We need a mechanical knee joint for above-knee prosthetic legs: no battery, no electronics. The wearers are moderately active adults up to 100 kg. What scares them is stepping on a slightly bent knee and having it fold. It must hold 1,000 N with the load line 50 mm behind the knee axis, and start holding before half of body weight (500 N) is on it. It has to let go by itself when they roll onto the forefoot, then swing with damping that the fitter can set separately for bending and straightening. No setting may lock the swing solid. Bending to at least 130° is needed for sitting, and the joint must take 120 Nm at full bend when someone kneels back on it.

Above, it goes into the usual female four-screw socket adapter: a male pyramid 16 mm across the top, faces at 15°, standing about 11 mm out of a dome of 27 mm radius. Below, it takes a 30 mm shin tube. Keep it under 220 mm tall, 55 mm wide and 85 mm front to back when straight, and under 850 g. It must pass ISO 10328 at level P5: proof loads of 2,240 N at the heel and 2,013 N at the forefoot, 50 Nm of twist, and three million cycles. It lives under trousers with sweat and rain, from -10 to 50 °C.

We'll make 2,000 a year. We're a precision machining shop. We can look after two large dedicated form tools and up to eight small ones, no more. Assembly is by hand on one bench with a small press, and clinics adjust the knee with ordinary hexagon keys.

# The design

**Holding a knee that is already bent**

The load that shapes this joint is 1,000 N acting 50 mm behind the axis: 50 Nm trying to fold the knee. A four-bar linkage is steady while straight, but once bent past its stable range nothing in it resists 50 Nm. I choose one axis and a friction brake that body weight closes.

The thigh must then move slightly against the brake. I put the knee axis A 15 mm behind the tube line and hinge the upper part on a second pivot B, 30 mm ahead of A and 6 mm above it. Weight behind B presses the upper part down on the brake. Weight ahead of B lifts it off. The forefoot proof line passes 72 mm ahead of A, so 42 mm ahead of B, and rolling onto the toes releases the knee.

The simple brake is a slit block clamping the axle. That bore would also carry the wearer in swing, so it would wear at every step and the brake's play would grow. I separate the jobs. A rigid fork of 7075 swings on two flanged PTFE-fabric bushes, 18 mm bore by 8 mm, on a hardened drum. In its slot lies an open band of spring-tempered 42CrMo4 with a phosphor-bronze liner 1 mm thick. The band floats on an 8 mm anchor pin and carries no weight in swing.

With the 1,000 N load 80 mm behind B, and the band's tail 13.5 mm behind B, the tail is pressed with 1,000 × 80 / 13.5 = 5.9 kN. The drum also winds the band tighter as the knee tries to bend. I estimate 50 to 100 Nm at a friction of 0.15, and locking from about 0.2. That must be tested, because the low end only equals the need.

The drum must not turn or rattle. A key would leave backlash, felt at every heel strike, so the axle has a serration of 26 teeth, module 0.5, pressed 0.02 mm tight through both ears and the drum.

A load spring lifts the upper part so that the brake is off in swing. It gives 115 N as delivered and 225 N screwed home, at 12.5 mm from B: 1.4 to 2.8 Nm. The cylinder's return spring adds 49 N × 54 mm = 2.6 Nm. Over the 15 mm from B to the tube line, that is 270 to 360 N of weight, plus a little to bend the band shut. I expect first grip between 300 and 400 N.

Backed out past its delivered setting, the load screw would leave only the return spring's 2.6 Nm sure to hold the brake off against the cylinder's pull. A 2.5 mm dowel pin across the fork stops it there. A worn liner, taken up by the service screw, asks for up to 150 N more at the tail, so 150 × 13.5 / 15 = 135 N more weight. Before the band bends shut, that makes 405 N with the load screw as delivered, but 495 N with it screwed home. The fitter then turns it back to its pin.

Between upper part and tail sits a hardened wedge at 15°, moved by an M6 service screw. One turn lowers it 0.26 mm, so three turns take up 0.8 mm at the tail.

**Where the knee stops**

At full extension the fork lands on a TPU pad of 60 Shore D, about 30 mm ahead of A. The forefoot load makes 2,000 N × 72 mm = 144 Nm, so the pad takes 4.8 kN. The nose is 1.4 mm clear of the frame, which leaves the pad room to give. The same load leans the pyramid's steel base on two horns of the fork, 14.5 mm above B, with about 5.7 kN. Their roots therefore have a 5.2 mm radius.

At 145° the rear arm lands in a PA6-GF30 cradle in the frame. Kneeling with 120 Nm at a lever of 17.4 mm gives 6.9 kN, about 50 MPa over the two legs of the arm's eye.

**Letting it swing**

Oil damps strongly in little space, but its viscosity changes a lot between -10 and 50 °C, and a leak ends on the wearer's clothes. Air suits a moderate walker. The cylinder has a 26 mm bore and hangs between the frame's walls on two 686 ball bearings. Its rod is driven by a 26.2 mm crank on the upper part. The stroke is 35 mm, and the piston is lowest at 103° of flexion. It keeps 2.5 mm below it there and 3 mm above it when the knee is straight, so the cylinder never acts as a stop.

Two passages join the chambers, each with a needle and a sprung ball, the balls facing opposite ways. Bending and straightening are thus set apart. A needle screwed home lands on its collar with 0.01 mm left round its cone, so air still bleeds. I allow for 8 bar, in fast walking with the straightening needle screwed home. The rod then pulls 0.8 MPa × 503 mm² = 402 N, and the barrel sees about 8 MPa where its wall is thinnest, 1.5 mm round the head's seal.

The return spring pushes with 49 N at 23.5 mm from A, 1.15 Nm, toward its stop. Whether that keeps the shin there as the leg reaches forward has to be worked out from the weight of shin, foot and shoe. There are no cables or hoses; all air stays in the cylinder's own drillings.

**Two links worth a die**

The frame and the upper part are deep, curved and highly loaded. Milled from solid they would be mostly chips, and castings would give up fatigue strength I need. At 2,000 a year I spend the two large tools here: both are forged in 7075 lying on their sides, heat treated, machined and anodised. That asks for draft from the middle plane, 8° on the frame, and shallow side pockets. The frame's receiver has a 4 mm wall round the tube and is slit behind for an M6 clamp screw. A teardrop opening takes metal out of the frame's front wall, and a moulded ASA cap closes it.

The fork is prismatic, so it is milled from plate. The cylinder body is sawn from a 6063 extrusion that already includes the valve block, then milled, drilled, bored and hard anodised. The brake and rod pins, the adjusting screws and the needles are turned. The eight small tools are moulds for the cap and the two stops, the extrusion die, cutting dies for the two kinds of stick-on cover, and the serration's broach and hob. Bushes, ball bearings, O-rings, balls, plain pins and standard screws are bought.

**On the bench**

The pyramid is pressed into the dome from below, so the socket adapter pulls it against its base and no thread carries the wearer. The service screw follows, and the wedge drops over its button. Band, drum, load spring and load screw go into the fork, the screw's stop pin is pressed in, and the fork is pinned to the upper part at B. This head is lowered between the frame's ears and the axle pressed through. The tested cylinder enters from behind and hangs on two pins held by set screws, so it can be changed alone. The fitter uses a 5 mm key for clamp and load screw, and 3 mm for service screw and needles. The load screw is reached with the knee bent.

**What is met and what I must prove**

- Height 198 mm of 220, width 46 mm of 55, depth about 75 mm of 85: met.
- Mass: my goal is 680 g. The pieces add up to about 740 g. That is under 850 g, to be confirmed on the scales.
- Flexion 145° against 130°: met. Adapter (16 mm top, 15° faces, 11.3 mm out of a 27 mm radius dome) and tube (30 mm H8 bore) fits: met. Hexagon keys: met. Separate damping: to be tested, since the limit on the rod's pull given below leaves straightening at most 74 N × 23.5 mm = 1.7 Nm, and the return spring works against that with 1.15 Nm. Form tools, two large and eight small: met, with none to spare. Pressing the axle in on a small press: to be tested.
- Holding 1,000 N at 50 mm: not met. At a friction of 0.15 the low estimate leaves no margin. The wedge must press the tail closer to B; how close follows from the friction measured wet and greasy, and the upper part then dips further.
- Grip before 500 N: not met with a worn liner and the load screw home, since bending the band shut comes on top of the 495 N. The load screw must stop earlier. Grip at its other settings, and release on the forefoot: to be tested.
- Swing never locked: not met. The needles always bleed, but the rod's pull acts on B like weight: 402 N × 54 mm = 21.7 Nm, against 4.0 Nm from the springs as delivered. With the straightening needle nearly shut, the brake can drag. That needle must stop further open, to keep the pull under 4.0 Nm / 54 mm = 74 N; the gap is to be tested, and costs damping. Turned too far, the service screw clamps the band; it needs an earlier stop, and a thicker wedge for a worn liner. Where it stops has to be worked out from the play of band, liner and drum.
- Kneeling at 120 Nm: to be tested on the cradle.
- P5 proof loads and twist: to be tested. Three million cycles: not met. The pivot bushes see about 65 MPa at the heel proof load against a rating of 140. The upper part is the weak spot: at the rear of the coves beside the pyramid's pocket I estimate a stress range near 200 MPa per step, against 205 to 235 for anodised 7075. The horn roots, the wall of the stop's pocket and the return spring are also close to their fatigue limits. Coves, horns and pocket wall need more metal, to be worked out within the 110 g left. Against fatigue and settling, the load and return springs must be shot peened and preset, and the return spring's life worked out on that basis.
- Sweat and rain: not met. The load spring, shim rings and dowel pins are bare steel, and the knee axle and service screw are only blackened. They would rust, and need stainless grades or a coating. -10 to 50 °C: to be tested, mainly for the nitrile seals and the TPU pad.

The model that follows does not yet have the wedge pressing closer to B, the earlier stops of load screw, straightening needle and service screw, the thicker wedge, the added metal, the springs' treatment or the rust protection. All of them hold up its release, since each fault could end in a fall.

design.py (build123d, millimetres) builds the pieces and their assembly, and ends with product, the parts list, where each made piece names the folder of its shop programs. Its other words: bodies: what moves as one, the first standing still; joins: how the copies of a body hold; joints: a tree, each at 0 in the pose drawn; after: joints that move first; holds_by: the pair that keeps a setting, or hand, or load; flexible: thin and springy; stops: copies that meet at the end of a range; loops: pins that close a linkage; followers: pushed along until they touch; springs: their two ends; order: each copy with the way it comes from, and how far; show: about six seconds of the product at work; stands: false if it is held, hung or bolted down; mounted: what a wall, door or bench holds; comes_out: pulls right out; pushed: stays until it is moved on; part_of: the larger machine; carries: the load of its use; yearly: how many are made in a year; spec: the ratings, loads, sizes and flows of such a product; drives: what moves each axis; tolerances: datums, sizes and fits that matter, by piece. Part 1 of 2:

FILE: design.py
"""Single-axis prosthetic knee with a load brake and an air cylinder. x points backward, y across the knee, z up."""

import functools
import math

from build123d import *


# ---- Axes, as (x, z). The upper part and the brake body have their origin on the knee axis.
HEIGHT = 198
KNEE = (15, 155)
BRAKE_PIVOT = (-30, 6)  # from the knee axis
CRANK = (26, 3)  # the rod pin, from the knee axis
FOOT = (2.5, 48)  # the cylinder's pivot
FLEXION, BRAKE_SWING = 145, 0.5
HALF_WIDTH = 23
GAP_HALF = 15  # between the ears, and between the cheeks
LEAD = 0.3  # lead-in of bores and shafts
GAP_LEAD = 0.8  # lead-in at the crests of the ears and of the cheeks
RUNNING, SLIDING = 0.06, 0.04  # play of a running fit and of a close slide, taken off the shaft
JOURNAL, PIN_LEAD = 0.03, 0.5  # play of a ground pin in a wrapped bush, taken off the pin; its lead-in
THREAD_LEAD, THREAD_RELIEF = 0.7, 1.4  # a thread's chamfer, and what its relief takes off the diameter, in pitches

# ---- Frame. Skin rows: z, then the radius about the tube line at every 22.5 degrees from the front to the back.
FRAME_SKIN = [
    (-3, 19, 19, 19, 19, 19, 19, 19, 19, 19),
    (28, 19, 19, 19, 19, 19, 19, 19, 19, 19),
    (32, 19.5, 19.5, 19.5, 19.5, 19.5, 20.5, 21.5, 21, 20.5),
    (36, 20.5, 20.5, 20.5, 20.5, 21, 23.5, 25.5, 24.5, 24),
    (40, 22, 22, 22, 21.5, 22, 25, 28, 27, 26.5),
    (47, 23.5, 23.5, 23, 22.5, 23, 26.5, 31, 31, 30.5),
    (62, 25, 25, 24.5, 23.3, 23.5, 27, 33, 35, 34),
    (88, 28, 28, 27, 24, 23.6, 27, 34, 37, 36),
    (114, 31, 31, 28, 24.3, 23.7, 27, 34, 37, 36),
    (128, 28.5, 28.5, 26.5, 24, 23.7, 27, 34, 37, 36),
    (140, 25, 25, 24.5, 22.7, 23.5, 27, 34, 37, 36),
    (150, 22, 22, 22.5, 21.5, 23.3, 27, 34, 37, 36),
    (174, 18, 18, 19, 20.5, 23.3, 27, 34, 37, 36),
]
EAR_R = 12.2
# Outlines are belts laid round circles (x, z, radius); a negative radius is hollow.
FRAME_OUTLINE = [(13.5, -6, 4), (21.3, 98.8, 4), (41, 124, -27.5), (*KNEE, EAR_R), (-13, 160, -11), (-40, 145, 4), (-40, -6, 4)]
FRAME_DRAFT, FRAME_EDGE = 8, 3
HOLLOW_R = 13.4  # the hollow under the nose
FOOT_BOSS_R, FOOT_BOSS_SLOPE = 7.6, 40
POCKETS = [  # corners as (x, z, radius)
    [(3.8, 152.5, 1.5), (-4.2, 140, 45), (-5, 118.3, 1.5), (13, 108.6, 1.8), (7.3, 126, 45), (13.6, 144.2, 1.5), (7.5, 146, 9)],
    [(-3.4, 114.2, 1.4), (0.6, 88, 1.4), (21.2, 100.8, 1.5)],
    [(1, 85.2, 1.5), (5.3, 57, 1.5), (10.3, 54, 7), (10.8, 45, 2), (16.2, 45, 2.5), (20.5, 96.4, 1.4)],
]
POCKET_DEPTH, POCKET_DRAFT, POCKET_FILLET = 1.1, 15, 0.9
FACET_AT, FACET_LEAN = (-24, 110.5), 1.5  # the flat down the front
TEARDROP = [(0, 0, 16.3), (0, -45.5, 6.5)]  # head and tail, on that flat
TEARDROP_DEPTH, LEDGE, OPENING_DEPTH = 2, 2.5, 9  # the ledge behind the protection cap
SHIELD_THICK, SHIELD_PLAY, SHIELD_DRAFT = 1.6, 0.15, 2  # the protection cap's plate
RIB_INSET, RIB_WIDTH, RIB_HEIGHT, RIB_FILLET = 3, 1.1, 1.5, 0.4  # the rib behind it
TUBE_D = 30  # receiver for the standard 30 mm shin tube, H8
TUBE_DEPTH, DRAIN_D = 35, 22  # the tube's stop and the hole through it
CAVITY_HALF, CAVITY_FRONT, CAVITY_R, CAVITY_Z = 16.5, -19.5, 10, (38.5, 131)  # room for the cylinder
THROAT_Z, THROAT_R = (112, 146), 8.2  # room for the arm in deep flexion
CLAMP = (21, 6.5)
LUG_R, LUG_DRAFT, LUG_PLAN = 6.6, 3, ((6, 17.6), (29, 9))
CLAMP_D, CLAMP_SEAT, CLAMP_HEAD_BORE = 6, 8, 10.5
CLAMP_LENGTH, CLAMP_CLEAR = 18, 6.6
SLIT_WIDTH, SLIT_SAW_R, SLIT_END = 1.6, 25, (37, 11)  # the clamp's saw cut
BRIDGE_X = -9.9  # the back of the bridge between the ears
STOP_PAD = [(0.2, -11.8, 2.6), (0.2, 11.8, 2.6), (-2.2, 6.5, 2.6), (-2.2, -6.5, 2.6)]  # the extension stop in plan, under the brake pivot
STOP_FLOOR, STOP_ROOT_R = 145.5, 1  # its pocket's floor, and the radius at the foot of the pocket's walls
STOP_GRIP, STOP_EDGE = 0.1, 0.5  # its oversize all round and its rounded edge
STOP_RIB, STOP_RIB_PITCH = (0.8, 0.15, 1.3), 5  # its ribs: radius, how far they stand out, height
CRADLE_SLOT, CRADLE_PLAY = (32.6, 8.4), (1.4, 0.2)  # the flexion stop's slot in the bridge; its ends leave room for the gate's scar
CRADLE_THICK, CRADLE_FLOOR = 3, 2  # the flexion stop at its lips, and under the arm's eye
BEARING_BORE, BEARING_D, BEARING_WIDTH, BEARING_SUNK = 6, 13, 5, 0.5  # ball bearing 686, stainless, sealed, clearance C3
BEARING_SEAT = 12.985  # the middle of 13 N7

# ---- Knee axle: its involute serration is pressed through both ears and the brake drum, so the braked knee has no backlash
TEETH, TOOTH_MODULE, TOOTH_ANGLE, TOOTH_TIGHT = 26, 0.5, 25, 0.02  # the axle is so much oversize on the flanks and over the tips
AXLE_HOLE, AXLE_WAIST = (12.2, 14), (11.5, 15)  # its holes' two diameters; its waist's diameter and length
AXLE_THREAD, AXLE_PITCH, AXLE_TAPPED, AXLE_CHAMFER = 8, 1, 13, 0.8
CAP_D = 15
CAP_THICK, CAP_SHANK, CAP_KEY = 2.5, 11, 4  # set at 1 Nm with thread lock
COVER_D, COVER_THICK, COVER_PLAY = 9.5, 0.5, 0.2  # the self-adhesive discs over the hexagon sockets
DRUM_D, DRUM_PLAY = 18, 0.08  # the drum has a journal at each end; the track between them is so much under the liner's bore
KNEE_BUSH_D, KNEE_BUSH_LENGTH, FLANGE_D = 20, 8, 26  # the knee swings on two flanged bushes
WASHER_THICK, WASHER_SUNK, WASHER_PLAY = 1, 0.5, 0.3  # flanges and shim rings lie in recesses of the brake body

# ---- Brake body: a rigid fork on the knee bushes. Weight on the upper part draws the brake band shut; the load spring lifts that weight off again.
BODY_HALF, BODY_R = 14.45, 15
NOSE_R, FACE_LEAN = 12, 22
CHIN, CHIN_R = (-23.9, -5), 2  # the corner behind the flat that lands on the extension stop
KEEL_R, KEEL = 25, (-2.8, -14.3, 10.5)  # the keel holds the band's anchor, and swings clear of the frame's bridge
HORN_Z, TONGUE_Z, TONGUE_HALF, SEAM, SPLIT, SEAM_R = 21, 16.5, 4.8, 0.3, 1, 1  # the stepped split line
HORN_TOP, HORN_ROOT_R = 21.6, 5.2  # under forefoot load the pyramid's base leans on the horns' backs, 14.5 mm over the pivot
RELIEF_R, RELIEF_X, RELIEF_DEPTH = 7, -11, 3  # a chamfer runs from the horns' roots along both top edges, and clears the cheeks' coves as the brake shuts
SLOT_HALF, SLOT_FRONT, SLOT_CEILING, SLOT_R = 6.8, -11.4, -11, 1.5  # the slot for the band, which runs on under the load screw
TAIL_ROOM_X, TAIL_ROOM_Z, TAIL_ROOM_R = -21.6, 8.5, 6.7  # the pocket for its tail
BRAKE_PIN_D, BRAKE_PIN_BORE, BRAKE_PIN_LENGTH, BRAKE_PIN_SEAT, SHIM_D = 10, 5, 43.6, 9.98, 16
BRAKE_BUSH_D, BRAKE_BUSH_LENGTH = 12, 7
LOCK_D, LOCK_LENGTH, LOCK_SPOT = 5, 6, 1.1  # the set screw on the brake pin, with thread lock
LOCK_GROOVE = (8.4, 5.2)  # its tip stands in this groove of the pin: diameter and width
PIVOT_COVER_D, PIVOT_COVER_THICK = 12, 1
LOAD_AT, LOAD_Z = (-17.5, 0), -11  # the load screw, reached with the knee bent
LOAD_D, LOAD_PITCH, LOAD_LENGTH, LOAD_TURNS = 10, 0.5, 4.5, 3  # delivered three turns open; the spring's thrust keeps it set
LOAD_NOSE = (9.35, 3 * LOAD_PITCH)  # screwed home, its nose lands on a step in the brake body and the spring keeps its stroke
LOAD_KEY, LOAD_SOCKET = 5, (2.3, 3)  # socket: depth of the hexagon and of its hole
LOAD_BORE, LOAD_BORE_TOP = 8.8, 7.5
LOAD_STOP_D, LOAD_STOP_LENGTH, LOAD_STOP_SEAT, LOAD_STOP_OFF = 2.5, 24, 2.48, 4.3  # a pin under the screw's rear edge, clear of the key, keeps it from backing out past its delivered setting
LOAD_SPRING = dict(wire=1.7, outer=8.5, active_coils=3.75, free_length=14.1, fitted_length=12.5)  # 115 N as delivered, 225 N screwed home
PLUNGER_D, PLUNGER_HEAD, PLUNGER_PILOT, PLUNGER_TIP = 2.5, (8.4, 1.2), (4.8, 3), 0.3  # the spring seat
STEM_SLOT, STEM_SPOT_D, STEM_SPOT_Z = 3.2, 4, 21.2  # its stem passes through slots in tail and wedge to a flat spot under the pyramid

# ---- Brake band: spring-tempered steel round a bronze liner. It carries no weight in swing, and the drum winds it tighter as the knee tries to bend.
BAND_HALF, BAND_BORE, BAND_MOUTH = 6.5, 20, 12  # its bore is ground last, open as it is fitted
BAND_BACK, BAND_BOSS_R = (0, -0.4, 12.1), 5  # it is thin behind the drum and bends there, with 200 N/mm at the tail
ANCHOR_R, ANCHOR_ANGLE, ANCHOR_EYE_R = 17.6, -102, 6.7
ANCHOR_D, ANCHOR_LENGTH, ANCHOR_SEAT, ANCHOR_EYE = 8, 28, 7.98, 8.05  # the eye floats on the pin, so the band centres on the drum
TAIL_X, TAIL_Z, TAIL_CROWN_R, TAIL_TIP_R = -16.5, 17, 20, 3  # the crown that the wedge presses
TAIL_END, TAIL_NOTCH_X, TAIL_ROOT_R = -20.3, -15, 2.6
LINER_PIN_ANGLE, LINER_PIN_Y, LINER_PIN_SEAT = 55, 4, 15.3  # the heads under the arch
LINER_PIN_D, LINER_PIN_LENGTH, LINER_PIN_HEAD = 2.5, 6, (4.4, 1.5)  # they key the liner to the band

# ---- Service screw: it holds the pressure wedge by a button, and draws it along a groove in the pyramid's base
SERVICE_Z, SERVICE_DIP, SERVICE_D, SERVICE_SUNK, SERVICE_KEY, SERVICE_MOUTH = 22.2, 15, 6, 0.4, 3, 7
SERVICE_PITCH, SERVICE_THREAD, SERVICE_SOCKET = 1, 8.6, (2, 2.6)
SERVICE_NECK, SERVICE_BUTTON = (3, 1.4), (4.4, 2)  # diameter and length of each
SERVICE_TURNS = (-0.5, 0.375)  # with a new liner, from the most play to none
PELLET_D, PELLET_LENGTH, PELLET_SEAT, PELLET_AT = 2, 1.5, 1.95, 4  # a nylon pellet in its thread keeps it set
WEDGE_WIDTH, WEDGE_LENGTH, WEDGE_TOP, WEDGE_PLAY = 9, 13.5, 3.2, 0.1  # its top lies so far over the screw's axis
WEDGE_SLOT, WEDGE_WEB = 6.6, 1.2  # the length of the slot that takes the button, and the web behind it

# ---- Upper part. Skin rows: z, then the half width at each station.
CHEEK_STATIONS = (-46, -41, -36, -30, -24, -18, -12, -6, 0, 6)
CHEEK_SKIN = [
    (-8, 23, 24, 25, 26, 26, 26, 25, 23, 19, 12),
    (2, 20, 22.5, 25, 26, 26, 25.5, 24, 21, 17, 11),
    (9, 18.5, 20.5, 23.5, 25.5, 25, 24, 22, 19, 15, 10),
    (15, 18, 18.8, 20, 22.6, 23.4, 22.8, 21, 17.8, 14, 9),
    (21, 15, 17, 17.8, 19, 20.5, 21.3, 20.7, 18, 13.5, 9),
    (24.5, 7, 11, 14, 16.8, 18.8, 20.3, 20.2, 18, 13.5, 8),
    (28, 1, 1.5, 3, 10, 16.5, 19, 19.3, 17.5, 13, 7),
]
CHEEK_EDGE, CHEEK_RAKE = 5, 58
DOME_Z, DOME_R, DOME_CENTRE, DOME_TOP = 26, 27, 7, 31.7  # seat of the standard four-screw socket adapter
ARCH_R, ARCH_FILLET, ARM_BACK, ARM_HOLLOW, EYE_R = 19, 6.2, (-1.5, 1, 26), (28.4, 16.3, -7), 5.8
ARM_HALF, ARM_CREASE, ARM_FLARE = 14.5, 55, 5
BASE_ROOM_X, HORN_ROOM_X, ROOM_R = -29, -22, 4.2  # the front of the pocket for the pyramid's base and the wedge's head, the back of the horns' rooms, and their corners
COVE_Z, COVE_R = 17.5, 5  # beside that pocket, a cove blends each cheek into the dome and the arch
FORK_HALF, FORK_SAW_R, FORK_FLOOR, FORK_ANGLE = 4, 20, 6.5, -30
ROD_PIN_D, ROD_PIN_LENGTH = 4, 28
ROD_PIN_SEAT, ROD_PIN_GROOVE = 3.98, (3.2, 3.2)  # a groove near each end, so that it goes in either way: diameter and width
ROD_SCREW_D, ROD_SCREW_LENGTH = 3, 3  # the set screw in the rod pin's groove, from behind in the far leg, with thread lock
ROD_BUSH_D, ROD_BUSH_LENGTH = 5.5, 6

# ---- Pyramid: the standard male adapter of modular prostheses. It goes in from below; the socket adapter sits on the dome and pulls it against its base.
PYRAMID_D, PYRAMID_HEIGHT, PYRAMID_EDGE = 19.2, 12, 0.8
PYRAMID_TOP, PYRAMID_ANGLE, PYRAMID_FACE, PYRAMID_ROOT_R = 16, 15, 10.5, 3
PYRAMID_BORE, PYRAMID_TIGHT, PYRAMID_LEAD = 19.5, 0.03, 0.5  # its shank is pressed through the dome
BASE_HALF, BASE_FRONT, BASE_BACK, BASE_R, BASE_Z = 12.5, 10.75, 11.75, 1, (19.5, 23.5)  # the base is round behind and square in front, where its sides key it against the leg's twist
BASE_EDGE = 0.5  # the chamfer along its sides and back, and the radius in the pocket's corner
BASE_SCREW_D, BASE_SCREW_LENGTH, BASE_SCREW_CLEAR, BASE_SCREW_AT = 3, 8, 3.4, (-7.6, 9.5)  # two screws with thread lock
BASE_SCREW_TAPPED, BASE_SCREW_DRILLED = 4.75, 5.5

# ---- Air cylinder, from its pivot along its axis
BARREL_D, BARREL_Z = 32, (4.5, 67)
VALVE_X, VALVE_Y, VALVE_R, FLUTE = 19, 7, 5, (14, 15.8, -5)  # the valve block along its back
BORE_D, BORE_FLOOR, SPRING_WELL_D, SPRING_WELL_DEPTH = 26, 7.5, 21.5, 3.5
BORE_RELIEF = 12.6  # the thread's core runs on past the upper ports, so the piston's O-ring never touches their edges
BORE_LEAD, BORE_LEAD_ANGLE = 0.4, 30  # it leads the piston's O-ring in
LUG_SIZE, LUG_DROP, LUG_ROUND = (15, 24), 6, 4
LUG_PLATE_Z = 3  # a square plate on the lug closes the spring's well
FOOT_SCREW_D, FOOT_SCREW_LENGTH, SPACER_BORE, SPACER_D = 4, 4, 6.1, 8  # the set screw takes thread lock
HEAD_D, HEAD_FLANGE, HEAD_EDGE, BOSS_D, BOSS_HEIGHT = 31.5, 3, 0.8, 13, 4.5
HEAD_THREAD, HEAD_PITCH, HEAD_SPIGOT = 28, 1, 6.5  # with thread lock
HEAD_NECK, HEAD_GLAND, HEAD_RING = (26.6, 2), (29, 2.2), (26.5, 1.5)
HEAD_RECESS = (24.4, 7)  # it leaves 3 mm over the piston, so the cylinder is never the stop
SPANNER_D, SPANNER_R, SPANNER_DEPTH = 2.5, 10.5, 1.5
ROD_D = 6
ROD_EYE_R, ROD_EYE_WIDTH = 5, 7.6
ROD_THREAD, ROD_PITCH, ROD_SPIGOT, ROD_NECK = 4, 0.7, 6, (3, 1.2)
GUIDE_BUSH_D, GUIDE_BUSH_LENGTH, ROD_GLAND, ROD_RING = 10, 4, (8.6, 2), (6, 1.5)
PISTON_TOP, PISTON_LENGTH, PISTON_D, CROWN, PISTON_CUP = 64.5, 19.5, 25.6, (23.8, 10.5), 17.5
PISTON_HOLE, NUT_AF, NUT_HEIGHT = 4.1, 7, 3.2  # a nut holds it on the rod
PISTON_RING, RING_GROOVE, BAND_GROOVE = (23, 1.5), (23.35, 5.4, 7.4), (24, 1, 4)  # grooves: diameter, from, to
RETURN_ROOM = PISTON_TOP - PISTON_LENGTH + PISTON_CUP - BORE_FLOOR + SPRING_WELL_DEPTH
RETURN_SPRING = dict(wire=1.7, outer=20, active_coils=9.25, free_length=91, fitted_length=RETURN_ROOM)  # 49 N with the knee straight, 1.15 Nm on its stop

# ---- Valves F and E: each a needle in line with a sprung ball, between the two chambers. The balls face opposite ways.
NEEDLE_D, NEEDLE_PITCH, NEEDLE_THREAD, NEEDLE_LENGTH = 7, 0.5, 3, 13  # the thread's core lets the O-ring pass untouched
NEEDLE_KEY, NEEDLE_SOCKET, NEEDLE_SUNK, NEEDLE_TURNS = 3, (2.5, 4), 0.5, 2  # delivered two turns open
NEEDLE_COLLAR, NEEDLE_RING, NEEDLE_GROOVE = (5.3, 8.2), (4, 1), (6.2, 7.6)
NEEDLE_BORE, NEEDLE_CHAMBER, NEEDLE_DEPTH, NEEDLE_SEAT, NEEDLE_TAPER = 5.5, 4, 12.5, 2.5, 3
NEEDLE_TAPPED, NEEDLE_CORED = 5, 5.75  # under the core a cone leads the O-ring into its bore
NEEDLE_BLEED = 0.02  # left between cone and seat when the collar lands, so that the needle neither jams nor traps air
PASSAGE_D, PASSAGE_TOP = 3, 35.5
PORT_D, PORT_DEPTH, PORT_Z = 1.5, 16, (8.8, 55.7)  # drilled from the back
PLUG_D, PLUG_SEAT = 2.5, (2.45, 3)  # a ball, pressed flush into a reamed seat with sealant, shuts each port
CHECK_BORE, CHECK_BALL = 5, 4
CHECK_SPRING = dict(wire=0.25, outer=4, active_coils=8, free_length=7, fitted_length=6)
SEAT_D, SEAT_LENGTH, SEAT_HEAD, SEAT_CROSS = 5.03, 9.5, (6.5, 1), 1.5  # the check seat
SEAT_WAIST, SEAT_RING, SEAT_GROOVE = (4, 3, 5.6), (3.5, 1), (0.8, 2.2)

BOTTOM = (Align.CENTER, Align.CENTER, Align.MIN)
TOP = (Align.CENTER, Align.CENTER, Align.MAX)


# ---- Outlines and places
def tan(degrees):
    return math.tan(math.radians(degrees))


def polar(centre, radius, angle):
    return centre[0] + radius * math.cos(math.radians(angle)), centre[1] + radius * math.sin(math.radians(angle))


def corners(points):
    """The circles that round the corners (x, y, radius) of an anticlockwise polygon."""
    circles = []
    for before, (x, y, r), after in zip(points[-1:] + points[:-1], points, points[1:] + points[:1]):
        come, go = math.atan2(y - before[1], x - before[0]), math.atan2(after[1] - y, after[0] - x)
        turn = math.remainder(go - come, math.tau)
        r = math.copysign(r, turn)
        circles.append((*polar((x, y), r / math.cos(turn / 2), math.degrees(come + turn / 2) + 90), r))
    return circles


def belt(circles, grow=0):
    """Start, middle and end of each arc of a belt laid anticlockwise round circles (x, y, radius); a negative radius is hollow."""
    circles = [(x, y, r + grow) for x, y, r in circles]
    ways = [math.degrees(math.atan2(b[1] - a[1], b[0] - a[0]) - math.asin((b[2] - a[2]) / math.dist(a[:2], b[:2]))) for a, b in zip(circles, circles[1:] + circles[:1])]
    arcs = []
    for circle, come, go in zip(circles, ways[-1:] + ways[:-1], ways):
        turn = (go - come) % 360 if circle[2] >= 0 else -((come - go) % 360)
        arcs.append([polar(circle, circle[2], come - 90 + turn * share) for share in (0, 0.5, 1)])
    return arcs


def outline(circles, grow=0):
    """The face inside such a belt."""
    arcs, edges = belt(circles, grow), []
    for arc, following in zip(arcs, arcs[1:] + arcs[:1]):
        if math.dist(arc[0], arc[2]) > 1e-6:
            edges.append(Edge.make_three_point_arc(*arc))
        edges.append(Edge.make_line(arc[2], following[0]))
    return Face(Wire(edges))


def faired(rows, count):
    """Rows at even heights, on smooth curves that pass through the given rows and never overshoot them."""
    rates = [[(v - u) / (b[0] - a[0]) for u, v in zip(a, b)] for a, b in zip(rows, rows[1:])]
    slopes = [rates[0], *([2 * p * q / (p + q) if p * q > 0 else 0 for p, q in zip(a, b)] for a, b in zip(rates, rates[1:])), rates[-1]]
    out = []
    for i in range(count):
        z = rows[0][0] + (rows[-1][0] - rows[0][0]) * i / (count - 1)
        k = max(k for k in range(len(rows) - 1) if rows[k][0] <= z)
        h = rows[k + 1][0] - rows[k][0]
        t = (z - rows[k][0]) / h
        out.append([(1 - t) ** 2 * ((1 + 2 * t) * a + t * h * p) + t * t * ((3 - 2 * t) * b + (t - 1) * h * q) for a, b, p, q in zip(rows[k], rows[k + 1], slopes[k], slopes[k + 1])])
    return out


def flank(diameter, tight=0):
    """Half the angle that a tooth of the serration spans on a diameter."""
    pitch_d, pressure = TOOTH_MODULE * TEETH, math.radians(TOOTH_ANGLE)
    roll = math.acos(pitch_d * math.cos(pressure) / diameter)
    return math.degrees((math.pi * TOOTH_MODULE / 2 + tight) / pitch_d + math.tan(pressure) - pressure - math.tan(roll) + roll)


def serration(root, tip, tight=0):
    """The section of the serration between two diameters, with a tooth on +x."""
    left, right = ([polar((0, 0), d / 2, side * flank(d, tight)) for d in (root, (root + tip) / 2, tip)] for side in (1, -1))
    with BuildSketch() as tooth:
        with BuildLine():
            ThreePointArc(*right)
            ThreePointArc(right[2], (tip / 2, 0), left[2])
            ThreePointArc(*left[::-1])
            Polyline(left[0], (root / 4, 0), right[0])
        make_face()
    with BuildSketch() as section:
        Circle(root / 2)
        with PolarLocations(0, TEETH):
            add(tooth.sketch)
    return section.sketch


def frame_section(z, *radii):
    ring = radii[::-1] + radii[1:-1]
    points = [(*polar((0, 0), r, 360 * k / len(ring)), z) for k, r in enumerate(ring)]
    return Face(Wire([Edge.make_spline(points, periodic=True, parameters=list(range(len(ring) + 1)))]))


def cheek_section(z, *halves):
    near, far = (Edge.make_spline([(x, side * y, z) for x, y in zip(CHEEK_STATIONS, halves)], parameters=CHEEK_STATIONS) for side in (-1, 1))
    return Face(Wire([near, Edge.make_line(near @ 1, far @ 1), far, Edge.make_line(far @ 0, near @ 0)]))


def across(at, y, facing):
    """A place on a pivot, with its z toward the side that it is facing (1 or -1)."""
    return Plane((at[0], y, at[1]), x_dir=(1, 0, 0), z_dir=(0, facing, 0)).location


def pointing(at, angle, y=0):
    """A place in the side view, with its z at an angle up from straight back."""
    x, z = polar((0, 0), 1, angle)
    return Plane((at[0], y, at[1]), x_dir=(0, -1, 0), z_dir=(x, 0, z)).location


def face_point(z):
    """The point of the slanted front face at a height over the knee axis."""
    x0, z0 = polar(BRAKE_PIVOT, NOSE_R, 180 - FACE_LEAN)
    return x0 + (z - z0) * tan(FACE_LEAN), z


def nest(ball, hole):
    """How far a ball's centre stands off the mouth of a hole that it closes."""
    return math.sqrt(ball**2 - hole**2) / 2


# ---- Sizes that follow
SIDES = (-1, 1)
TUBE_LINE = -KNEE[0]
NOTCH_Z, HORN_ROOM_Z = TONGUE_Z - SPLIT, HORN_Z + SPLIT
WEDGE_Z = TAIL_Z + (TAIL_X - BRAKE_PIVOT[0]) * tan(BRAKE_SWING)  # the wedge's underside, clear of the tail by the brake's free swing
HORN_BACK = TUBE_LINE - BASE_FRONT + RUNNING / 2
ANCHOR = polar((0, 0), ANCHOR_R, ANCHOR_ANGLE)
PYRAMID_RISE, BASE_THICK = HEIGHT - KNEE[1] - BASE_Z[1], BASE_Z[1] - BASE_Z[0]
PYRAMID_SHANK = PYRAMID_RISE - PYRAMID_HEIGHT
BASE_SCREWS = [(BASE_SCREW_AT[0], side * BASE_SCREW_AT[1]) for side in SIDES]
EAR_CREST, CHEEK_CREST = KNEE[1] + EAR_R + (HALF_WIDTH - GAP_HALF) * tan(FRAME_DRAFT), BRAKE_PIVOT[1] - NOSE_R
AXLE_D, AXLE_ROOT = AXLE_HOLE[1] + TOOTH_TIGHT, TOOTH_MODULE * (TEETH - 2.5) + TOOTH_TIGHT / tan(TOOTH_ANGLE)
NOSE_AT = (KNEE[0] + BRAKE_PIVOT[0], KNEE[1] + BRAKE_PIVOT[1])
ROD_PIN_AT = (KNEE[0] + CRANK[0], KNEE[1] + CRANK[1])
FOLDED_PIN = polar(KNEE, math.hypot(*CRANK), math.degrees(math.atan2(CRANK[1], CRANK[0])) - FLEXION)
CRADLE_AT = (FOLDED_PIN[0] - EYE_R - CRADLE_FLOOR, FOLDED_PIN[1])  # the arm's eye lands in the flexion stop
CYLINDER_LENGTH = math.dist(FOOT, ROD_PIN_AT)
CYLINDER_LEAN = math.degrees(math.atan2(ROD_PIN_AT[0] - FOOT[0], ROD_PIN_AT[1] - FOOT[1]))
STROKE = CYLINDER_LENGTH - math.dist(FOOT, KNEE) + math.hypot(*CRANK)
ROD_LENGTH = CYLINDER_LENGTH - PISTON_TOP
AXLE_HALF = HALF_WIDTH - CAP_THICK - 0.1
CAP_HEAD, CAP_NECK = CAP_D - 0.1, 2 * AXLE_PITCH
WASHER_Y = BODY_HALF - WASHER_SUNK
DRUM_LENGTH, LINER_LENGTH = 2 * GAP_HALF - SLIDING, 2 * BAND_HALF
ROD_SCREW_Y = (FORK_HALF + ARM_HALF) / 2
BEARING_Y = HALF_WIDTH - BEARING_SUNK - BEARING_WIDTH
SPACER_LENGTH = BEARING_Y - LUG_SIZE[1] / 2
STOP_HEIGHT = KNEE[1] + CHIN[1] - STOP_FLOOR - STOP_ROOT_R
LOAD_LAND = LOAD_Z + LOAD_LENGTH + LOAD_TURNS * LOAD_PITCH
LOAD_THREAD_TOP = LOAD_LAND - LOAD_NOSE[1] / 2
LOAD_STOP = (LOAD_AT[0] + LOAD_STOP_OFF, LOAD_Z - LOAD_STOP_D / 2)
PLUNGER_Z = LOAD_Z + LOAD_LENGTH + LOAD_SPRING["fitted_length"]
PLUNGER_STEM = STEM_SPOT_Z - PLUNGER_Z
SERVICE_LENGTH = SERVICE_THREAD + SERVICE_NECK[1] + SERVICE_BUTTON[1]
WEDGE_HEAD = SERVICE_NECK[1] + SERVICE_BUTTON[1] - WEDGE_PLAY  # how far the wedge reaches ahead of the button's end
SEAT_TOP = BARREL_Z[0] + SEAT_LENGTH
BALL_ON_SEAT = nest(CHECK_BALL, PASSAGE_D)
BALL_ON_SPRING = nest(CHECK_BALL, CHECK_SPRING["outer"] - 2 * CHECK_SPRING["wire"])
CHECK_TOP = round(SEAT_TOP + BALL_ON_SEAT + BALL_ON_SPRING + CHECK_SPRING["fitted_length"], 2)
NEEDLE_SHUT = NEEDLE_DEPTH - NEEDLE_SUNK - NEEDLE_TURNS * NEEDLE_PITCH  # from the needle's top to its seat, when it is screwed home
NEEDLE_OUT = 360 * ((NEEDLE_SUNK + NEEDLE_THREAD) / NEEDLE_PITCH + 1)  # degrees until it is out, for cleaning
NEEDLE_CONE = [NEEDLE_SEAT - NEEDLE_BLEED + 2 * (NEEDLE_SHUT - depth) * tan(NEEDLE_TAPER) for depth in (NEEDLE_LENGTH, NEEDLE_COLLAR[1])]  # diameters at tip and root
VALVES = [(VALVE_X, side * VALVE_Y) for side in SIDES]  # F, E

FACET = pointing(FACET_AT, 180 + FACET_LEAN)
SERVICE = pointing(face_point(SERVICE_Z), 180 - SERVICE_DIP)
SERVICE_SCREW = SERVICE * Pos(Z=-SERVICE_SUNK)
PELLET = Pos(0, SERVICE_D / 2, -PELLET_AT) * Rot(X=-90)  # on the service screw
WEDGE = SERVICE_SCREW * Pos(Z=-SERVICE_LENGTH)
WEDGE_SOLE = WEDGE.inverse() * pointing((TAIL_X, WEDGE_Z), 90)  # on the wedge
PYRAMID = Pos(TUBE_LINE, 0, BASE_Z[1])
WEDGE_GROOVE = PYRAMID.inverse() * WEDGE * Pos(Y=WEDGE_TOP) * Rot(X=90)  # on the pyramid, with its z out of the groove's floor
ROD_SCREW = pointing(CRANK, 0, ROD_SCREW_Y)
LOCK = pointing(polar(BRAKE_PIVOT, NOSE_R, 180 - FACE_LEAN), 180 - FACE_LEAN)
CRADLE = pointing(CRADLE_AT, 0)
LINER_PINS = [pointing(polar((0, 0), LINER_PIN_SEAT, LINER_PIN_ANGLE), LINER_PIN_ANGLE, side * LINER_PIN_Y) for side in SIDES]
PYRAMID_FACES = [Plane(Rot(Z=turn) * Pos(PYRAMID_TOP / 2, 0, PYRAMID_RISE) * Rot(90, 0, -PYRAMID_ANGLE)) for turn in range(0, 360, 90)]  # x out of each face, y up it
FORK_SAW_AT = polar(CRANK, FORK_SAW_R - FORK_FLOOR, FORK_ANGLE)

ARCH_SIDE = polar(BRAKE_PIVOT, NOSE_R + ARCH_FILLET, CHEEK_RAKE - 90)
ARCH_START = (ARCH_SIDE[0] + (ARCH_R - ARCH_FILLET - ARCH_SIDE[1]) / tan(CHEEK_RAKE), ARCH_R - ARCH_FILLET, -ARCH_FILLET)
FACE_TOP = (*polar(face_point(DOME_Z + 8), 6, -FACE_LEAN), 6)
CHEEK_OUTLINE = [(*BRAKE_PIVOT, NOSE_R), (*polar(BRAKE_PIVOT, 52, CHEEK_RAKE), NOSE_R), FACE_TOP]
ARM_OUTLINE = [ARCH_START, (0, 0, -ARCH_R), (*CRANK, EYE_R), ARM_HOLLOW, ARM_BACK, (-22, 21, 3), (*polar(polar(BRAKE_PIVOT, NOSE_R - 3, CHEEK_RAKE - 90), 6, CHEEK_RAKE), 3)]
BODY_OUTLINE = [
    (*BRAKE_PIVOT, NOSE_R), (CHIN[0] - 3.6, -10.1, -4.2), (0, 0, KEEL_R), KEEL, (0, 0, BODY_R), (HORN_BACK + HORN_ROOT_R, BASE_Z[0], -HORN_ROOT_R), (HORN_BACK - 0.2, HORN_TOP - 0.2, 0.2),
    (face_point(HORN_Z - 0.3)[0] + 0.3 / math.cos(math.radians(FACE_LEAN)), HORN_Z - 0.3, 0.3),
]
TAIL_CROWN = (TAIL_X, TAIL_Z - TAIL_CROWN_R, TAIL_CROWN_R)
BAND_OUTLINE = [
    (*ANCHOR, ANCHOR_EYE_R), (15.6, -19, -12), BAND_BACK, (21.1, 6.6, -10), (*polar((0, 0), LINER_PIN_SEAT + 0.2 - BAND_BOSS_R, LINER_PIN_ANGLE), BAND_BOSS_R),
    TAIL_CROWN, (*polar(TAIL_CROWN, TAIL_CROWN_R - TAIL_TIP_R + 0.01, 92.5), TAIL_TIP_R), (-12.9, 8.3, -TAIL_ROOT_R),
]
RELIEF = [(x, BASE_Z[0], RELIEF_R) for x in (HORN_BACK + HORN_ROOT_R, RELIEF_X)]
BASE_OUTLINE = [(BASE_R - BASE_FRONT, BASE_R - BASE_HALF, BASE_R), (BASE_BACK - BASE_HALF, 0, BASE_HALF), (BASE_R - BASE_FRONT, BASE_HALF - BASE_R, BASE_R)]
BASE_ROOM = [(BASE_ROOM_X + ROOM_R, ROOM_R - BASE_HALF, ROOM_R), (TUBE_LINE + BASE_BACK - BASE_HALF, 0, BASE_HALF), (BASE_ROOM_X + ROOM_R, BASE_HALF - ROOM_R, ROOM_R)]
BARREL_OUTLINE = [(0, 0, BARREL_D / 2), (FLUTE[0], -FLUTE[1], FLUTE[2]), *((*at, VALVE_R) for at in VALVES), FLUTE]

# Stepped holes, as (diameter, depth) from the mouth. Threads stand at their major diameter.
SERVICE_HOLE = [(SERVICE_D, SERVICE_SUNK + SERVICE_THREAD)]
LOAD_HOLE = [(LOAD_D, KEEL_R + LOAD_THREAD_TOP), (LOAD_D - LOAD_PITCH, KEEL_R + LOAD_LAND), (LOAD_BORE, KEEL_R + LOAD_BORE_TOP), (PLUNGER_D + 0.2, KEEL_R + TAIL_ROOM_Z)]
BARREL_HOLE = [HEAD_GLAND, (HEAD_THREAD, 8), (HEAD_THREAD - HEAD_PITCH, BORE_RELIEF), (BORE_D, BARREL_Z[1] - BORE_FLOOR), (SPRING_WELL_D, BARREL_Z[1] - BORE_FLOOR + SPRING_WELL_DEPTH)]
NEEDLE_HOLE = [(NEEDLE_D, NEEDLE_TAPPED), (NEEDLE_D - NEEDLE_PITCH, NEEDLE_CORED), (NEEDLE_BORE, NEEDLE_DEPTH - NEEDLE_SHUT + NEEDLE_COLLAR[1]), (NEEDLE_CHAMBER, NEEDLE_DEPTH), (NEEDLE_SEAT, BARREL_Z[1] - PASSAGE_TOP + 1)]
CHECK_HOLE = [(CHECK_BORE, CHECK_TOP - BARREL_Z[0]), (PASSAGE_D, PASSAGE_TOP - BARREL_Z[0])]
SEAT_HOLE = [(PASSAGE_D, 1.5), (2, SEAT_LENGTH - SEAT_WAIST[1])]
HEAD_HOLE = [(GUIDE_BUSH_D, GUIDE_BUSH_LENGTH), (ROD_GLAND[0], GUIDE_BUSH_LENGTH + ROD_GLAND[1]), (ROD_D + 0.3, BOSS_HEIGHT + HEAD_FLANGE + HEAD_SPIGOT)]


# ---- Features that several pieces share
def stepped(steps, lead=LEAD, above=0):
    """The room of a stepped hole that goes down from z = 0, with a lead-in; above: how far it also clears what stands over its mouth."""
    with BuildPart() as room:
        for diameter, depth in steps:
            with Locations((0, 0, above)):
                Cylinder(diameter / 2, depth + above, align=TOP)
        if lead:
            Cone(steps[0][0] / 2, steps[0][0] / 2 + lead, lead, align=TOP)
    return room.part


def slab(circles, half, draft=0, edge=0, grow=0):
    """A side outline carried to both sides, with draft from the middle plane and a rounded edge."""
    with BuildPart() as part:
        with BuildSketch():
            add(outline(circles, grow + half * tan(draft)))
        extrude(amount=half, taper=draft)
        if edge:
            fillet(part.faces().sort_by(Axis.Z)[-1].edges(), edge)
        mirror(about=Plane.XY)
    return Plane.XZ.location * part.part


def side_pocket(points):
    """The room of one forged pocket in the near side of the frame."""
    with BuildPart() as room:
        with BuildSketch(Plane.XZ.offset(HALF_WIDTH + 0.5)):
            add(outline(corners(points), 0.4))
        extrude(amount=-POCKET_DEPTH - 0.5, taper=POCKET_DRAFT)
        fillet(room.faces().sort_by(Axis.Y)[-1].edges(), POCKET_FILLET)
    return room.part


def funnel(x, crest, way):
    """The room of the lead-in where the gap's two walls end in a crest; way is 1 if they end upward."""
    with BuildPart() as room:
        with BuildSketch(Plane.YZ.offset(x)):
            Polygon(*((side * (GAP_HALF + out), crest + way * (out - GAP_LEAD)) for side, out in ((-1, 0), (1, 0), (1, 2), (-1, 2))), align=None)
        extrude(amount=8, both=True)
    return room.part


def ring(bore, outside, length, lead=0):
    """A plain ring standing on z = 0."""
    with BuildPart() as part:
        Cylinder(outside / 2, length, align=BOTTOM)
        if bore:
            Hole(bore / 2)
        if lead:
            chamfer(part.edges().filter_by(GeomType.CIRCLE), lead)
    return part.part


def grooved_pin(diameter, length, groove, places, bore=0):
    """A pivot pin standing on z = 0, with a groove for a set screw at each of the places, counted from its middle."""
    with BuildPart() as pin:
        add(ring(0, diameter - JOURNAL, length, PIN_LEAD))
        with Locations(*((0, 0, (length - groove[1]) / 2 + place) for place in places)):
            add(ring(groove[0], 2 * diameter, groove[1]), mode=Mode.SUBTRACT)
        if bore:
            Hole(bore / 2)
    return pin.part


# ---- Frame
def clamp_lug():
    with BuildPart() as lug:
        with BuildSketch(Plane.XY.offset(-3)):
            Polygon(*((x, -y) for x, y in LUG_PLAN), *LUG_PLAN[::-1], align=None)
        extrude(amount=20)
        add(slab([(*CLAMP, LUG_R - 0.5), (0, CLAMP[1], LUG_R - 0.5)], 20, LUG_DRAFT), mode=Mode.INTERSECT)
    return lug.part


@functools.cache
def frame_body():
    """The frame's outer form as it is forged, before the front is flattened and the receiver faced."""
    with BuildPart() as body:
        loft([frame_section(*row) for row in faired(FRAME_SKIN, 60)])
        with Locations(*(across(FOOT, side * (HALF_WIDTH - 5), side) for side in SIDES)):
            Cone(FOOT_BOSS_R + 5 * tan(FOOT_BOSS_SLOPE), FOOT_BOSS_R - 2 * tan(FOOT_BOSS_SLOPE), 7, align=BOTTOM)
        add(slab(FRAME_OUTLINE, HALF_WIDTH, FRAME_DRAFT, FRAME_EDGE), mode=Mode.INTERSECT)
        add(clamp_lug())
        for pocket in map(side_pocket, POCKETS):
            add(pocket, mode=Mode.SUBTRACT)
            mirror(pocket, about=Plane.XZ, mode=Mode.SUBTRACT)
    return body.part


def frame_cavity():
    """The room for the cylinder, the arm and the brake body, all open to the back."""
    with BuildPart() as room:
        with Locations((CAVITY_FRONT, 0, CAVITY_Z[0])):
            Box(70, 2 * CAVITY_HALF, CAVITY_Z[1] - CAVITY_Z[0], align=(Align.MIN, Align.CENTER, Align.MIN))
        fillet(room.edges(), CAVITY_R)
        with BuildSketch(Plane.YZ.offset(BRIDGE_X)):
            with Locations((0, sum(THROAT_Z) / 2)):
                RectangleRounded(2 * CAVITY_HALF, THROAT_Z[1] - THROAT_Z[0], THROAT_R)
            with Locations((0, KNEE[1])):
                Rectangle(2 * GAP_HALF, 50)
        extrude(amount=60)
    return room.part


def stop_pocket():
    """The room for the extension stop."""
    with BuildPart() as room:
        with BuildSketch(Plane.XY.offset(STOP_FLOOR)):
            with Locations((NOSE_AT[0], 0)):
                add(outline(STOP_PAD))
        extrude(amount=10)
        fillet(room.faces().sort_by(Axis.Z)[0].edges(), STOP_ROOT_R)
    return room.part


def make_frame():
    with BuildPart() as frame:
        add(frame_body())
        split(bisect_by=Plane.XY)
        split(bisect_by=Plane(FACET), keep=Keep.BOTTOM)
        add(frame_cavity(), mode=Mode.SUBTRACT)
        with Locations(across(NOSE_AT, 0, 1)):
            Cylinder(HOLLOW_R, 3 * HALF_WIDTH, mode=Mode.SUBTRACT)
        # the teardrop opening, with a ledge for the protection cap
        for depth, grow in ((TEARDROP_DEPTH, 0), (OPENING_DEPTH, -LEDGE)):
            with BuildSketch(Plane(FACET)):
                add(outline(TEARDROP, grow))
            extrude(amount=-depth, mode=Mode.SUBTRACT)
        # the seats of the two stops
        add(stop_pocket(), mode=Mode.SUBTRACT)
        with BuildSketch(Plane(CRADLE)):
            SlotOverall(*CRADLE_SLOT)
        extrude(amount=CRADLE_THICK, mode=Mode.SUBTRACT)
        # knee axle and cylinder pivot
        add(funnel(KNEE[0], EAR_CREST, 1), mode=Mode.SUBTRACT)
        with BuildSketch(Plane.XZ):
            with Locations(Location(KNEE, 90)):
                add(serration(*AXLE_HOLE))
        extrude(amount=HALF_WIDTH, both=True, mode=Mode.SUBTRACT)
        for side in SIDES:
            with Locations(across(KNEE, side * HALF_WIDTH, side)):
                add(stepped([(CAP_D, CAP_THICK)]), mode=Mode.SUBTRACT)
            with Locations(across(FOOT, side * HALF_WIDTH, side)):
                add(stepped([(BEARING_SEAT, HALF_WIDTH)]), mode=Mode.SUBTRACT)
        # tube clamp
        with Locations(Rot(X=180)):
            add(stepped([(TUBE_D, TUBE_DEPTH), (DRAIN_D, CAVITY_Z[0] + CAVITY_R)], 2 * LEAD), mode=Mode.SUBTRACT)
        with Locations(across(CLAMP, -HALF_WIDTH, -1)):
            add(stepped([(CLAMP_HEAD_BORE, HALF_WIDTH - CLAMP_SEAT), (CLAMP_CLEAR, HALF_WIDTH), (CLAMP_D, 2 * HALF_WIDTH)], 0), mode=Mode.SUBTRACT)
        with BuildSketch(Plane.XZ):
            SlotCenterPoint((SLIT_END[0], 0), SLIT_END, 2 * SLIT_SAW_R)
        extrude(amount=SLIT_WIDTH / 2, both=True, mode=Mode.SUBTRACT)
    return frame.part


def make_protection_cap():
    """Origin on the frame's ledge."""
    with BuildPart() as cap:
        with BuildSketch():
            add(outline(TEARDROP, -SHIELD_PLAY))
        extrude(amount=SHIELD_THICK, taper=SHIELD_DRAFT)
        with BuildSketch():
            add(outline(TEARDROP, -RIB_INSET))
        extrude(amount=-RIB_HEIGHT, taper=SHIELD_DRAFT)
        with BuildSketch(Plane.XY.offset(-RIB_HEIGHT)):
            add(outline(TEARDROP, -RIB_INSET - RIB_WIDTH))
        extrude(amount=RIB_HEIGHT, taper=SHIELD_DRAFT, mode=Mode.SUBTRACT)
        ledge, floor = sorted(cap.faces().filter_by(Plane.XY).group_by(Axis.Z)[1], key=lambda face: -len(face.edges()))
        fillet(ledge.inner_wires()[0].edges() + floor.edges(), RIB_FILLET)
    return cap.part


def make_extension_stop():
    """Origin over its chamfered foot. Of 60 Shore D: it gives 0.5 mm under the forefoot proof load, and the nose is 1.4 mm clear of the frame."""
    with BuildPart() as stop:
        with BuildSketch():
            add(outline(STOP_PAD, STOP_GRIP))
        extrude(amount=STOP_HEIGHT, taper=1)
        fillet(stop.faces().sort_by(Axis.Z)[-1].edges(), STOP_EDGE)
        with BuildSketch():
            add(outline(STOP_PAD, STOP_GRIP))
        extrude(amount=-STOP_ROOT_R, taper=45)
        radius, proud, height = STOP_RIB
        for side, (x, _, r) in zip((1, -1), STOP_PAD[1:3]):
            with Locations((x + side * (r + STOP_GRIP + proud - radius), 0)), GridLocations(0, STOP_RIB_PITCH, 1, 3):
                Cone(radius, radius - height * tan(2), height, align=BOTTOM)
    return stop.part


def make_flexion_stop():
    """Origin on its underside. Its hollow takes both legs of the arm's eye."""
    with BuildPart() as stop:
        with BuildSketch():
            SlotOverall(*(size - play for size, play in zip(CRADLE_SLOT, CRADLE_PLAY)))
        extrude(amount=CRADLE_THICK, taper=1)
        with Locations(Pos(Z=CRADLE_FLOOR + EYE_R) * Rot(Y=90)):
            Cylinder(EYE_R, 2 * CRADLE_SLOT[0], mode=Mode.SUBTRACT)
    return stop.part


# ---- Knee axle
def make_knee_axle():
    with BuildPart() as axle:
        with BuildSketch():
            add(serration(AXLE_ROOT, AXLE_D + 0.1, TOOTH_TIGHT))
        extrude(amount=AXLE_HALF, both=True)
        with BuildSketch(Plane.XZ):  # the turned blank: a lead-in at each end of both toothed bands, and the waist between them
            waist, band, tip = AXLE_WAIST[0] / 2, AXLE_WAIST[1] / 2, AXLE_D / 2
            half = [(waist, band), (tip, band + tip - waist), (tip, AXLE_HALF - AXLE_CHAMFER), (tip - AXLE_CHAMFER, AXLE_HALF), (0, AXLE_HALF)]
            Polygon(*((r, -z) for r, z in half[::-1]), *half, align=None)
        revolve(axis=Axis.Z, mode=Mode.INTERSECT)
        with Locations(Pos(Z=AXLE_HALF), Pos(Z=-AXLE_HALF) * Rot(X=180)):
            add(stepped([(AXLE_THREAD, AXLE_TAPPED), (AXLE_THREAD - AXLE_PITCH, AXLE_HALF)], 0), mode=Mode.SUBTRACT)
    return axle.part


def make_axle_cap():
    """Origin under the head."""
    with BuildPart() as cap:
        add(ring(0, CAP_HEAD, CAP_THICK, LEAD))
        Cylinder(AXLE_THREAD / 2, CAP_SHANK, align=TOP)
        chamfer(cap.faces().sort_by(Axis.Z)[0].edges(), THREAD_LEAD * AXLE_PITCH)
        with Locations((0, 0, -CAP_NECK)):  # thread relief
            add(ring(AXLE_THREAD - THREAD_RELIEF * AXLE_PITCH, CAP_D, CAP_NECK), mode=Mode.SUBTRACT)
        with Locations((0, 0, CAP_THICK)):
            add(stepped([(COVER_D + COVER_PLAY, COVER_THICK), (CAP_KEY, CAP_THICK + CAP_SHANK)], 0), mode=Mode.SUBTRACT)
        with BuildSketch(Plane.XY.offset(CAP_THICK)):
            RegularPolygon(CAP_KEY / 2, 6, major_radius=False)
        extrude(amount=-CAP_KEY, mode=Mode.SUBTRACT)
    return cap.part


def make_socket_cover():
    return ring(0, COVER_D, COVER_THICK)


def make_brake_drum():
    with BuildPart() as drum:
        Cylinder((DRUM_D - JOURNAL) / 2, DRUM_LENGTH)
        chamfer(drum.edges().filter_by(GeomType.CIRCLE), LEAD)
        with Locations((0, 0, -SLOT_HALF)):  # the track
            add(ring(DRUM_D - DRUM_PLAY, BAND_BORE, 2 * SLOT_HALF), mode=Mode.SUBTRACT)
        with BuildSketch():
            add(serration(*AXLE_HOLE))
        extrude(amount=GAP_HALF, both=True, mode=Mode.SUBTRACT)
    return drum.part


# ---- Brake
def tail_room():
    """The pocket for the band's tail."""
    with BuildPart() as room:
        with BuildSketch(Plane.XY.offset(TAIL_ROOM_Z)):
            with Locations((TAIL_ROOM_X, 0)):
                RectangleRounded(KEEL_R, 2 * SLOT_HALF, TAIL_ROOM_R, align=(Align.MIN, Align.CENTER))
        extrude(amount=HORN_TOP)
        fillet(room.faces().sort_by(Axis.Z)[0].edges(), SLOT_R)
    return room.part

def make_brake_body():
    with BuildPart() as body:
        with BuildSketch(Plane.XZ):
            add(outline(BODY_OUTLINE))
        extrude(amount=BODY_HALF, both=True)
        for side in SIDES:
            for at, bore, washer in (((0, 0), KNEE_BUSH_D, FLANGE_D), (BRAKE_PIVOT, BRAKE_PIN_SEAT, SHIM_D)):
                with Locations(across(at, side * WASHER_Y, side)):
                    add(stepped([(bore, WASHER_Y)]), mode=Mode.SUBTRACT)
                    Cylinder((washer + WASHER_PLAY) / 2, WASHER_SUNK, align=BOTTOM, mode=Mode.SUBTRACT)
            with Locations(across(ANCHOR, side * BODY_HALF, side)):
                add(stepped([(ANCHOR_SEAT, BODY_HALF)]), mode=Mode.SUBTRACT)
            with Locations(across(LOAD_STOP, side * BODY_HALF, side)):
                add(stepped([(LOAD_STOP_SEAT, BODY_HALF)]), mode=Mode.SUBTRACT)
        with BuildSketch(Plane.XZ):  # the flat for the extension stop
            with Locations(CHIN):
                RectangleRounded(20, 10, CHIN_R, align=Align.MAX)
        extrude(amount=BODY_HALF, both=True, mode=Mode.SUBTRACT)
        with BuildSketch():  # the slot for the band
            with Locations((SLOT_FRONT, 0)):
                RectangleRounded(2 * KEEL_R, 2 * SLOT_HALF, SLOT_R, align=(Align.MIN, Align.CENTER))
        extrude(amount=KEEL_R + 1, both=True, mode=Mode.SUBTRACT)
        with BuildSketch(Plane.YZ):  # its way on under the load screw
            with Locations((0, SLOT_CEILING)):
                RectangleRounded(2 * SLOT_HALF, KEEL_R, SLOT_R, align=(Align.CENTER, Align.MAX))
        extrude(amount=-KEEL_R, mode=Mode.SUBTRACT)
        add(tail_room(), mode=Mode.SUBTRACT)
        with BuildSketch(Plane.XZ.offset(BODY_HALF)):  # the chamfers under the cheeks' coves
            add(outline(RELIEF))
        mirror(extrude(amount=-RELIEF_DEPTH, taper=45, mode=Mode.SUBTRACT), about=Plane.XZ, mode=Mode.SUBTRACT)
        with BuildSketch(Plane.YZ):  # the notch for the tongue
            with Locations((0, NOTCH_Z)):
                RectangleRounded(2 * (TONGUE_HALF + SEAM), 10, SEAM_R, align=(Align.CENTER, Align.MIN))
        extrude(amount=BRAKE_PIVOT[0] - NOSE_R, mode=Mode.SUBTRACT)
        with Locations(Pos(*LOAD_AT, -KEEL_R) * Rot(X=180)):
            add(stepped(LOAD_HOLE, 0), mode=Mode.SUBTRACT)
        with Locations(LOCK):
            add(stepped([(COVER_D + COVER_PLAY, LOCK_SPOT), (LOCK_D, NOSE_R)], 0), mode=Mode.SUBTRACT)
    return body.part


def make_brake_band():
    """Origin on the knee axis. Under 1,000 N it holds 50 to 100 Nm at a friction of 0.15, and locks from about 0.2."""
    with BuildPart() as band:
        with BuildSketch(Plane.XZ):
            add(outline(BAND_OUTLINE))
            Circle(BAND_BORE / 2, mode=Mode.SUBTRACT)
            Rectangle(BAND_BORE, BAND_MOUTH, align=(Align.MAX, Align.CENTER), mode=Mode.SUBTRACT)
            with Locations(ANCHOR):
                Circle(ANCHOR_EYE / 2, mode=Mode.SUBTRACT)
        extrude(amount=BAND_HALF, both=True)
        with BuildSketch():  # the tail's round nose, and its notch
            with Locations((TAIL_END + BAND_HALF, 0)):
                Rectangle(BAND_BORE, BAND_BORE, align=(Align.MAX, Align.CENTER))
                Circle(BAND_HALF, mode=Mode.SUBTRACT)
            with Locations((TAIL_NOTCH_X, 0)):
                SlotOverall(BAND_BORE, STEM_SLOT, align=(Align.MAX, Align.CENTER))
        extrude(amount=TAIL_Z + 1, mode=Mode.SUBTRACT)
        with Locations(*LINER_PINS):
            add(stepped([(LINER_PIN_D, LINER_PIN_SEAT - DRUM_D / 2)], 0), mode=Mode.SUBTRACT)
            Cylinder(LINER_PIN_HEAD[0] / 2 + 0.15, 2, align=BOTTOM, mode=Mode.SUBTRACT)
    return band.part


def make_brake_liner():
    """Its mouth points along -x. It springs out against the band's bore, so that its wall alone sets the play."""
    with BuildPart() as liner:
        with Locations((0, 0, -LINER_LENGTH / 2)):
            add(ring(DRUM_D, BAND_BORE, LINER_LENGTH, LEAD))
        Box(BAND_BORE, BAND_MOUTH, 2 * LINER_LENGTH, align=(Align.MAX, Align.CENTER, Align.CENTER), mode=Mode.SUBTRACT)
        with Locations(*(Pos(Z=side * LINER_PIN_Y) * Rot(Z=LINER_PIN_ANGLE) * Rot(Y=90) for side in SIDES)):
            Cylinder(LINER_PIN_D / 2, BAND_BORE, align=BOTTOM, mode=Mode.SUBTRACT)
    return liner.part


def make_load_screw():
    with BuildPart() as screw:
        add(ring(0, LOAD_D, LOAD_LENGTH - LOAD_NOSE[1], (LOAD_D - LOAD_NOSE[0]) / 2))
        Cylinder(LOAD_NOSE[0] / 2, LOAD_LENGTH, align=BOTTOM)
        Cylinder(LOAD_KEY / 2, LOAD_SOCKET[1], align=BOTTOM, mode=Mode.SUBTRACT)
        with BuildSketch():
            RegularPolygon(LOAD_KEY / 2, 6, major_radius=False)
        extrude(amount=LOAD_SOCKET[0], mode=Mode.SUBTRACT)
    return screw.part


def make_spring_seat():
    """Origin on the face that the spring presses. Its stem passes tail and wedge and lifts the upper part by the pyramid's base, so the service screw leaves its force alone."""
    with BuildPart() as seat:
        Cylinder(PLUNGER_HEAD[0] / 2, PLUNGER_HEAD[1], align=BOTTOM)
        Cylinder(PLUNGER_D / 2, PLUNGER_STEM, align=BOTTOM)
        Cylinder(PLUNGER_PILOT[0] / 2, PLUNGER_PILOT[1], align=TOP)
        chamfer(seat.faces().sort_by(Axis.Z)[-1].edges(), PLUNGER_TIP)
    return seat.part


def make_pressure_wedge():
    """Origin where the service screw's button pushes, with z out along the screw. Its level sole lands on the band's tail."""
    with BuildPart() as wedge:
        with Locations((0, WEDGE_TOP, WEDGE_HEAD)):
            Box(WEDGE_WIDTH, 3 * WEDGE_TOP, WEDGE_LENGTH, align=(Align.CENTER, Align.MAX, Align.MAX))
        split(bisect_by=Plane(WEDGE_SOLE))
        with BuildSketch(Plane.XZ):  # the T-slot for button and neck
            with Locations((0, (SERVICE_BUTTON[1] + WEDGE_PLAY) / 2)):
                SlotOverall(WEDGE_SLOT, SERVICE_BUTTON[1] + WEDGE_PLAY)
            Rectangle(SERVICE_NECK[0] + 2 * WEDGE_PLAY, WEDGE_LENGTH, align=(Align.CENTER, Align.MIN))
            with Locations((0, -WEDGE_WEB - WEDGE_LENGTH)):  # the slot for the spring seat's stem
                SlotOverall(2 * WEDGE_LENGTH, STEM_SLOT, rotation=90)
        extrude(amount=WEDGE_WIDTH, both=True, mode=Mode.SUBTRACT)
    return wedge.part


def make_service_screw():
    """Origin in its outer face."""
    with BuildPart() as screw:
        Cylinder(SERVICE_D / 2, SERVICE_THREAD, align=TOP)
        chamfer(screw.edges().filter_by(GeomType.CIRCLE), THREAD_LEAD * SERVICE_PITCH)
        Cylinder(SERVICE_NECK[0] / 2, SERVICE_LENGTH, align=TOP)
        with Locations((0, 0, -SERVICE_LENGTH)):
            Cylinder(SERVICE_BUTTON[0] / 2, SERVICE_BUTTON[1], align=BOTTOM)
        chamfer(screw.faces().sort_by(Axis.Z)[0].edges(), LEAD)
        Cylinder(SERVICE_KEY / 2, SERVICE_SOCKET[1], align=TOP, mode=Mode.SUBTRACT)
        with BuildSketch():
            RegularPolygon(SERVICE_KEY / 2, 6, major_radius=False)
        extrude(amount=-SERVICE_SOCKET[0], mode=Mode.SUBTRACT)
        with Locations(PELLET):
            Cylinder(PELLET_SEAT / 2, PELLET_LENGTH, align=TOP, mode=Mode.SUBTRACT)
    return screw.part


def make_brake_pin():
    return grooved_pin(BRAKE_PIN_D, BRAKE_PIN_LENGTH, LOCK_GROOVE, [0], BRAKE_PIN_BORE)


def coil(spring):
    """The tube that a coil spring fills as it is fitted"""
    return ring(spring["outer"] - 2 * spring["wire"], spring["outer"], spring["fitted_length"])


def make_load_spring():
    return coil(LOAD_SPRING)


# ---- Upper part
def upper_body(cheek_outline, arm_outline):
    """Cheeks and arm: their skins, cut to the slabs of their side outlines. The cheeks' skin runs on over the arch, and blends into the arm's flanks."""
    with BuildPart() as arm:
        add(arm_outline)
        with BuildSketch(Plane(pointing((0, 0), ARM_CREASE))):  # the arm widens from its crease toward the cheeks
            flared = ARM_HALF + 40 * tan(ARM_FLARE)
            Polygon((-ARM_HALF, 40), (-ARM_HALF, 0), (-flared, -40), (flared, -40), (ARM_HALF, 0), (ARM_HALF, 40), align=None)
        extrude(amount=40, both=True, mode=Mode.INTERSECT)
    with BuildPart() as body:
        loft([cheek_section(*row) for row in faired(CHEEK_SKIN, 19)])
        add(cheek_outline + arm_outline, mode=Mode.INTERSECT)
        add(arm.part)
    return body.part


def dome():
    with BuildPart() as part:
        with BuildSketch(Plane.XZ):
            with Locations((TUBE_LINE, DOME_CENTRE)):
                Circle(DOME_R)
            with Locations((TUBE_LINE, DOME_Z)):
                Rectangle(DOME_R, DOME_TOP - DOME_Z, align=Align.MIN, mode=Mode.INTERSECT)
        revolve(axis=Axis((TUBE_LINE, 0, 0), (0, 0, 1)))
    return part.part


def upper_slot():
    """The room for the brake body between the cheeks: for a horn on each side of the tongue, under the tongue, between the coves, and for the pyramid's base."""
    with BuildPart() as room:
        with BuildSketch(Plane.XY.offset(HORN_ROOM_Z)):
            with Locations(*((HORN_ROOM_X, side * (GAP_HALF + TONGUE_HALF) / 2) for side in SIDES)):
                RectangleRounded(40, GAP_HALF - TONGUE_HALF, ROOM_R, align=(Align.MAX, Align.CENTER))
        extrude(amount=-HORN_ROOM_Z)
        fillet(room.edges().group_by(Axis.Z)[-1], SEAM_R)
        with Locations((BASE_ROOM_X, 0, TONGUE_Z)):
            Box(40, 2 * GAP_HALF, 40, align=(Align.MAX, Align.CENTER, Align.MAX))
        with BuildSketch(Plane.YZ):
            with Locations((0, COVE_Z)):
                RectangleRounded(2 * GAP_HALF, 40, COVE_R, align=(Align.CENTER, Align.MAX))
        extrude(amount=BASE_ROOM_X)
        with BuildSketch(Plane.XY.offset(BASE_Z[1])):  # the pocket for the pyramid's base and the wedge's head
            add(outline(BASE_ROOM))
        extrude(amount=-BASE_Z[1])
        fillet(room.edges().group_by(Axis.Z)[-1], BASE_EDGE)
        add(funnel(BRAKE_PIVOT[0], CHEEK_CREST, -1))
    return room.part
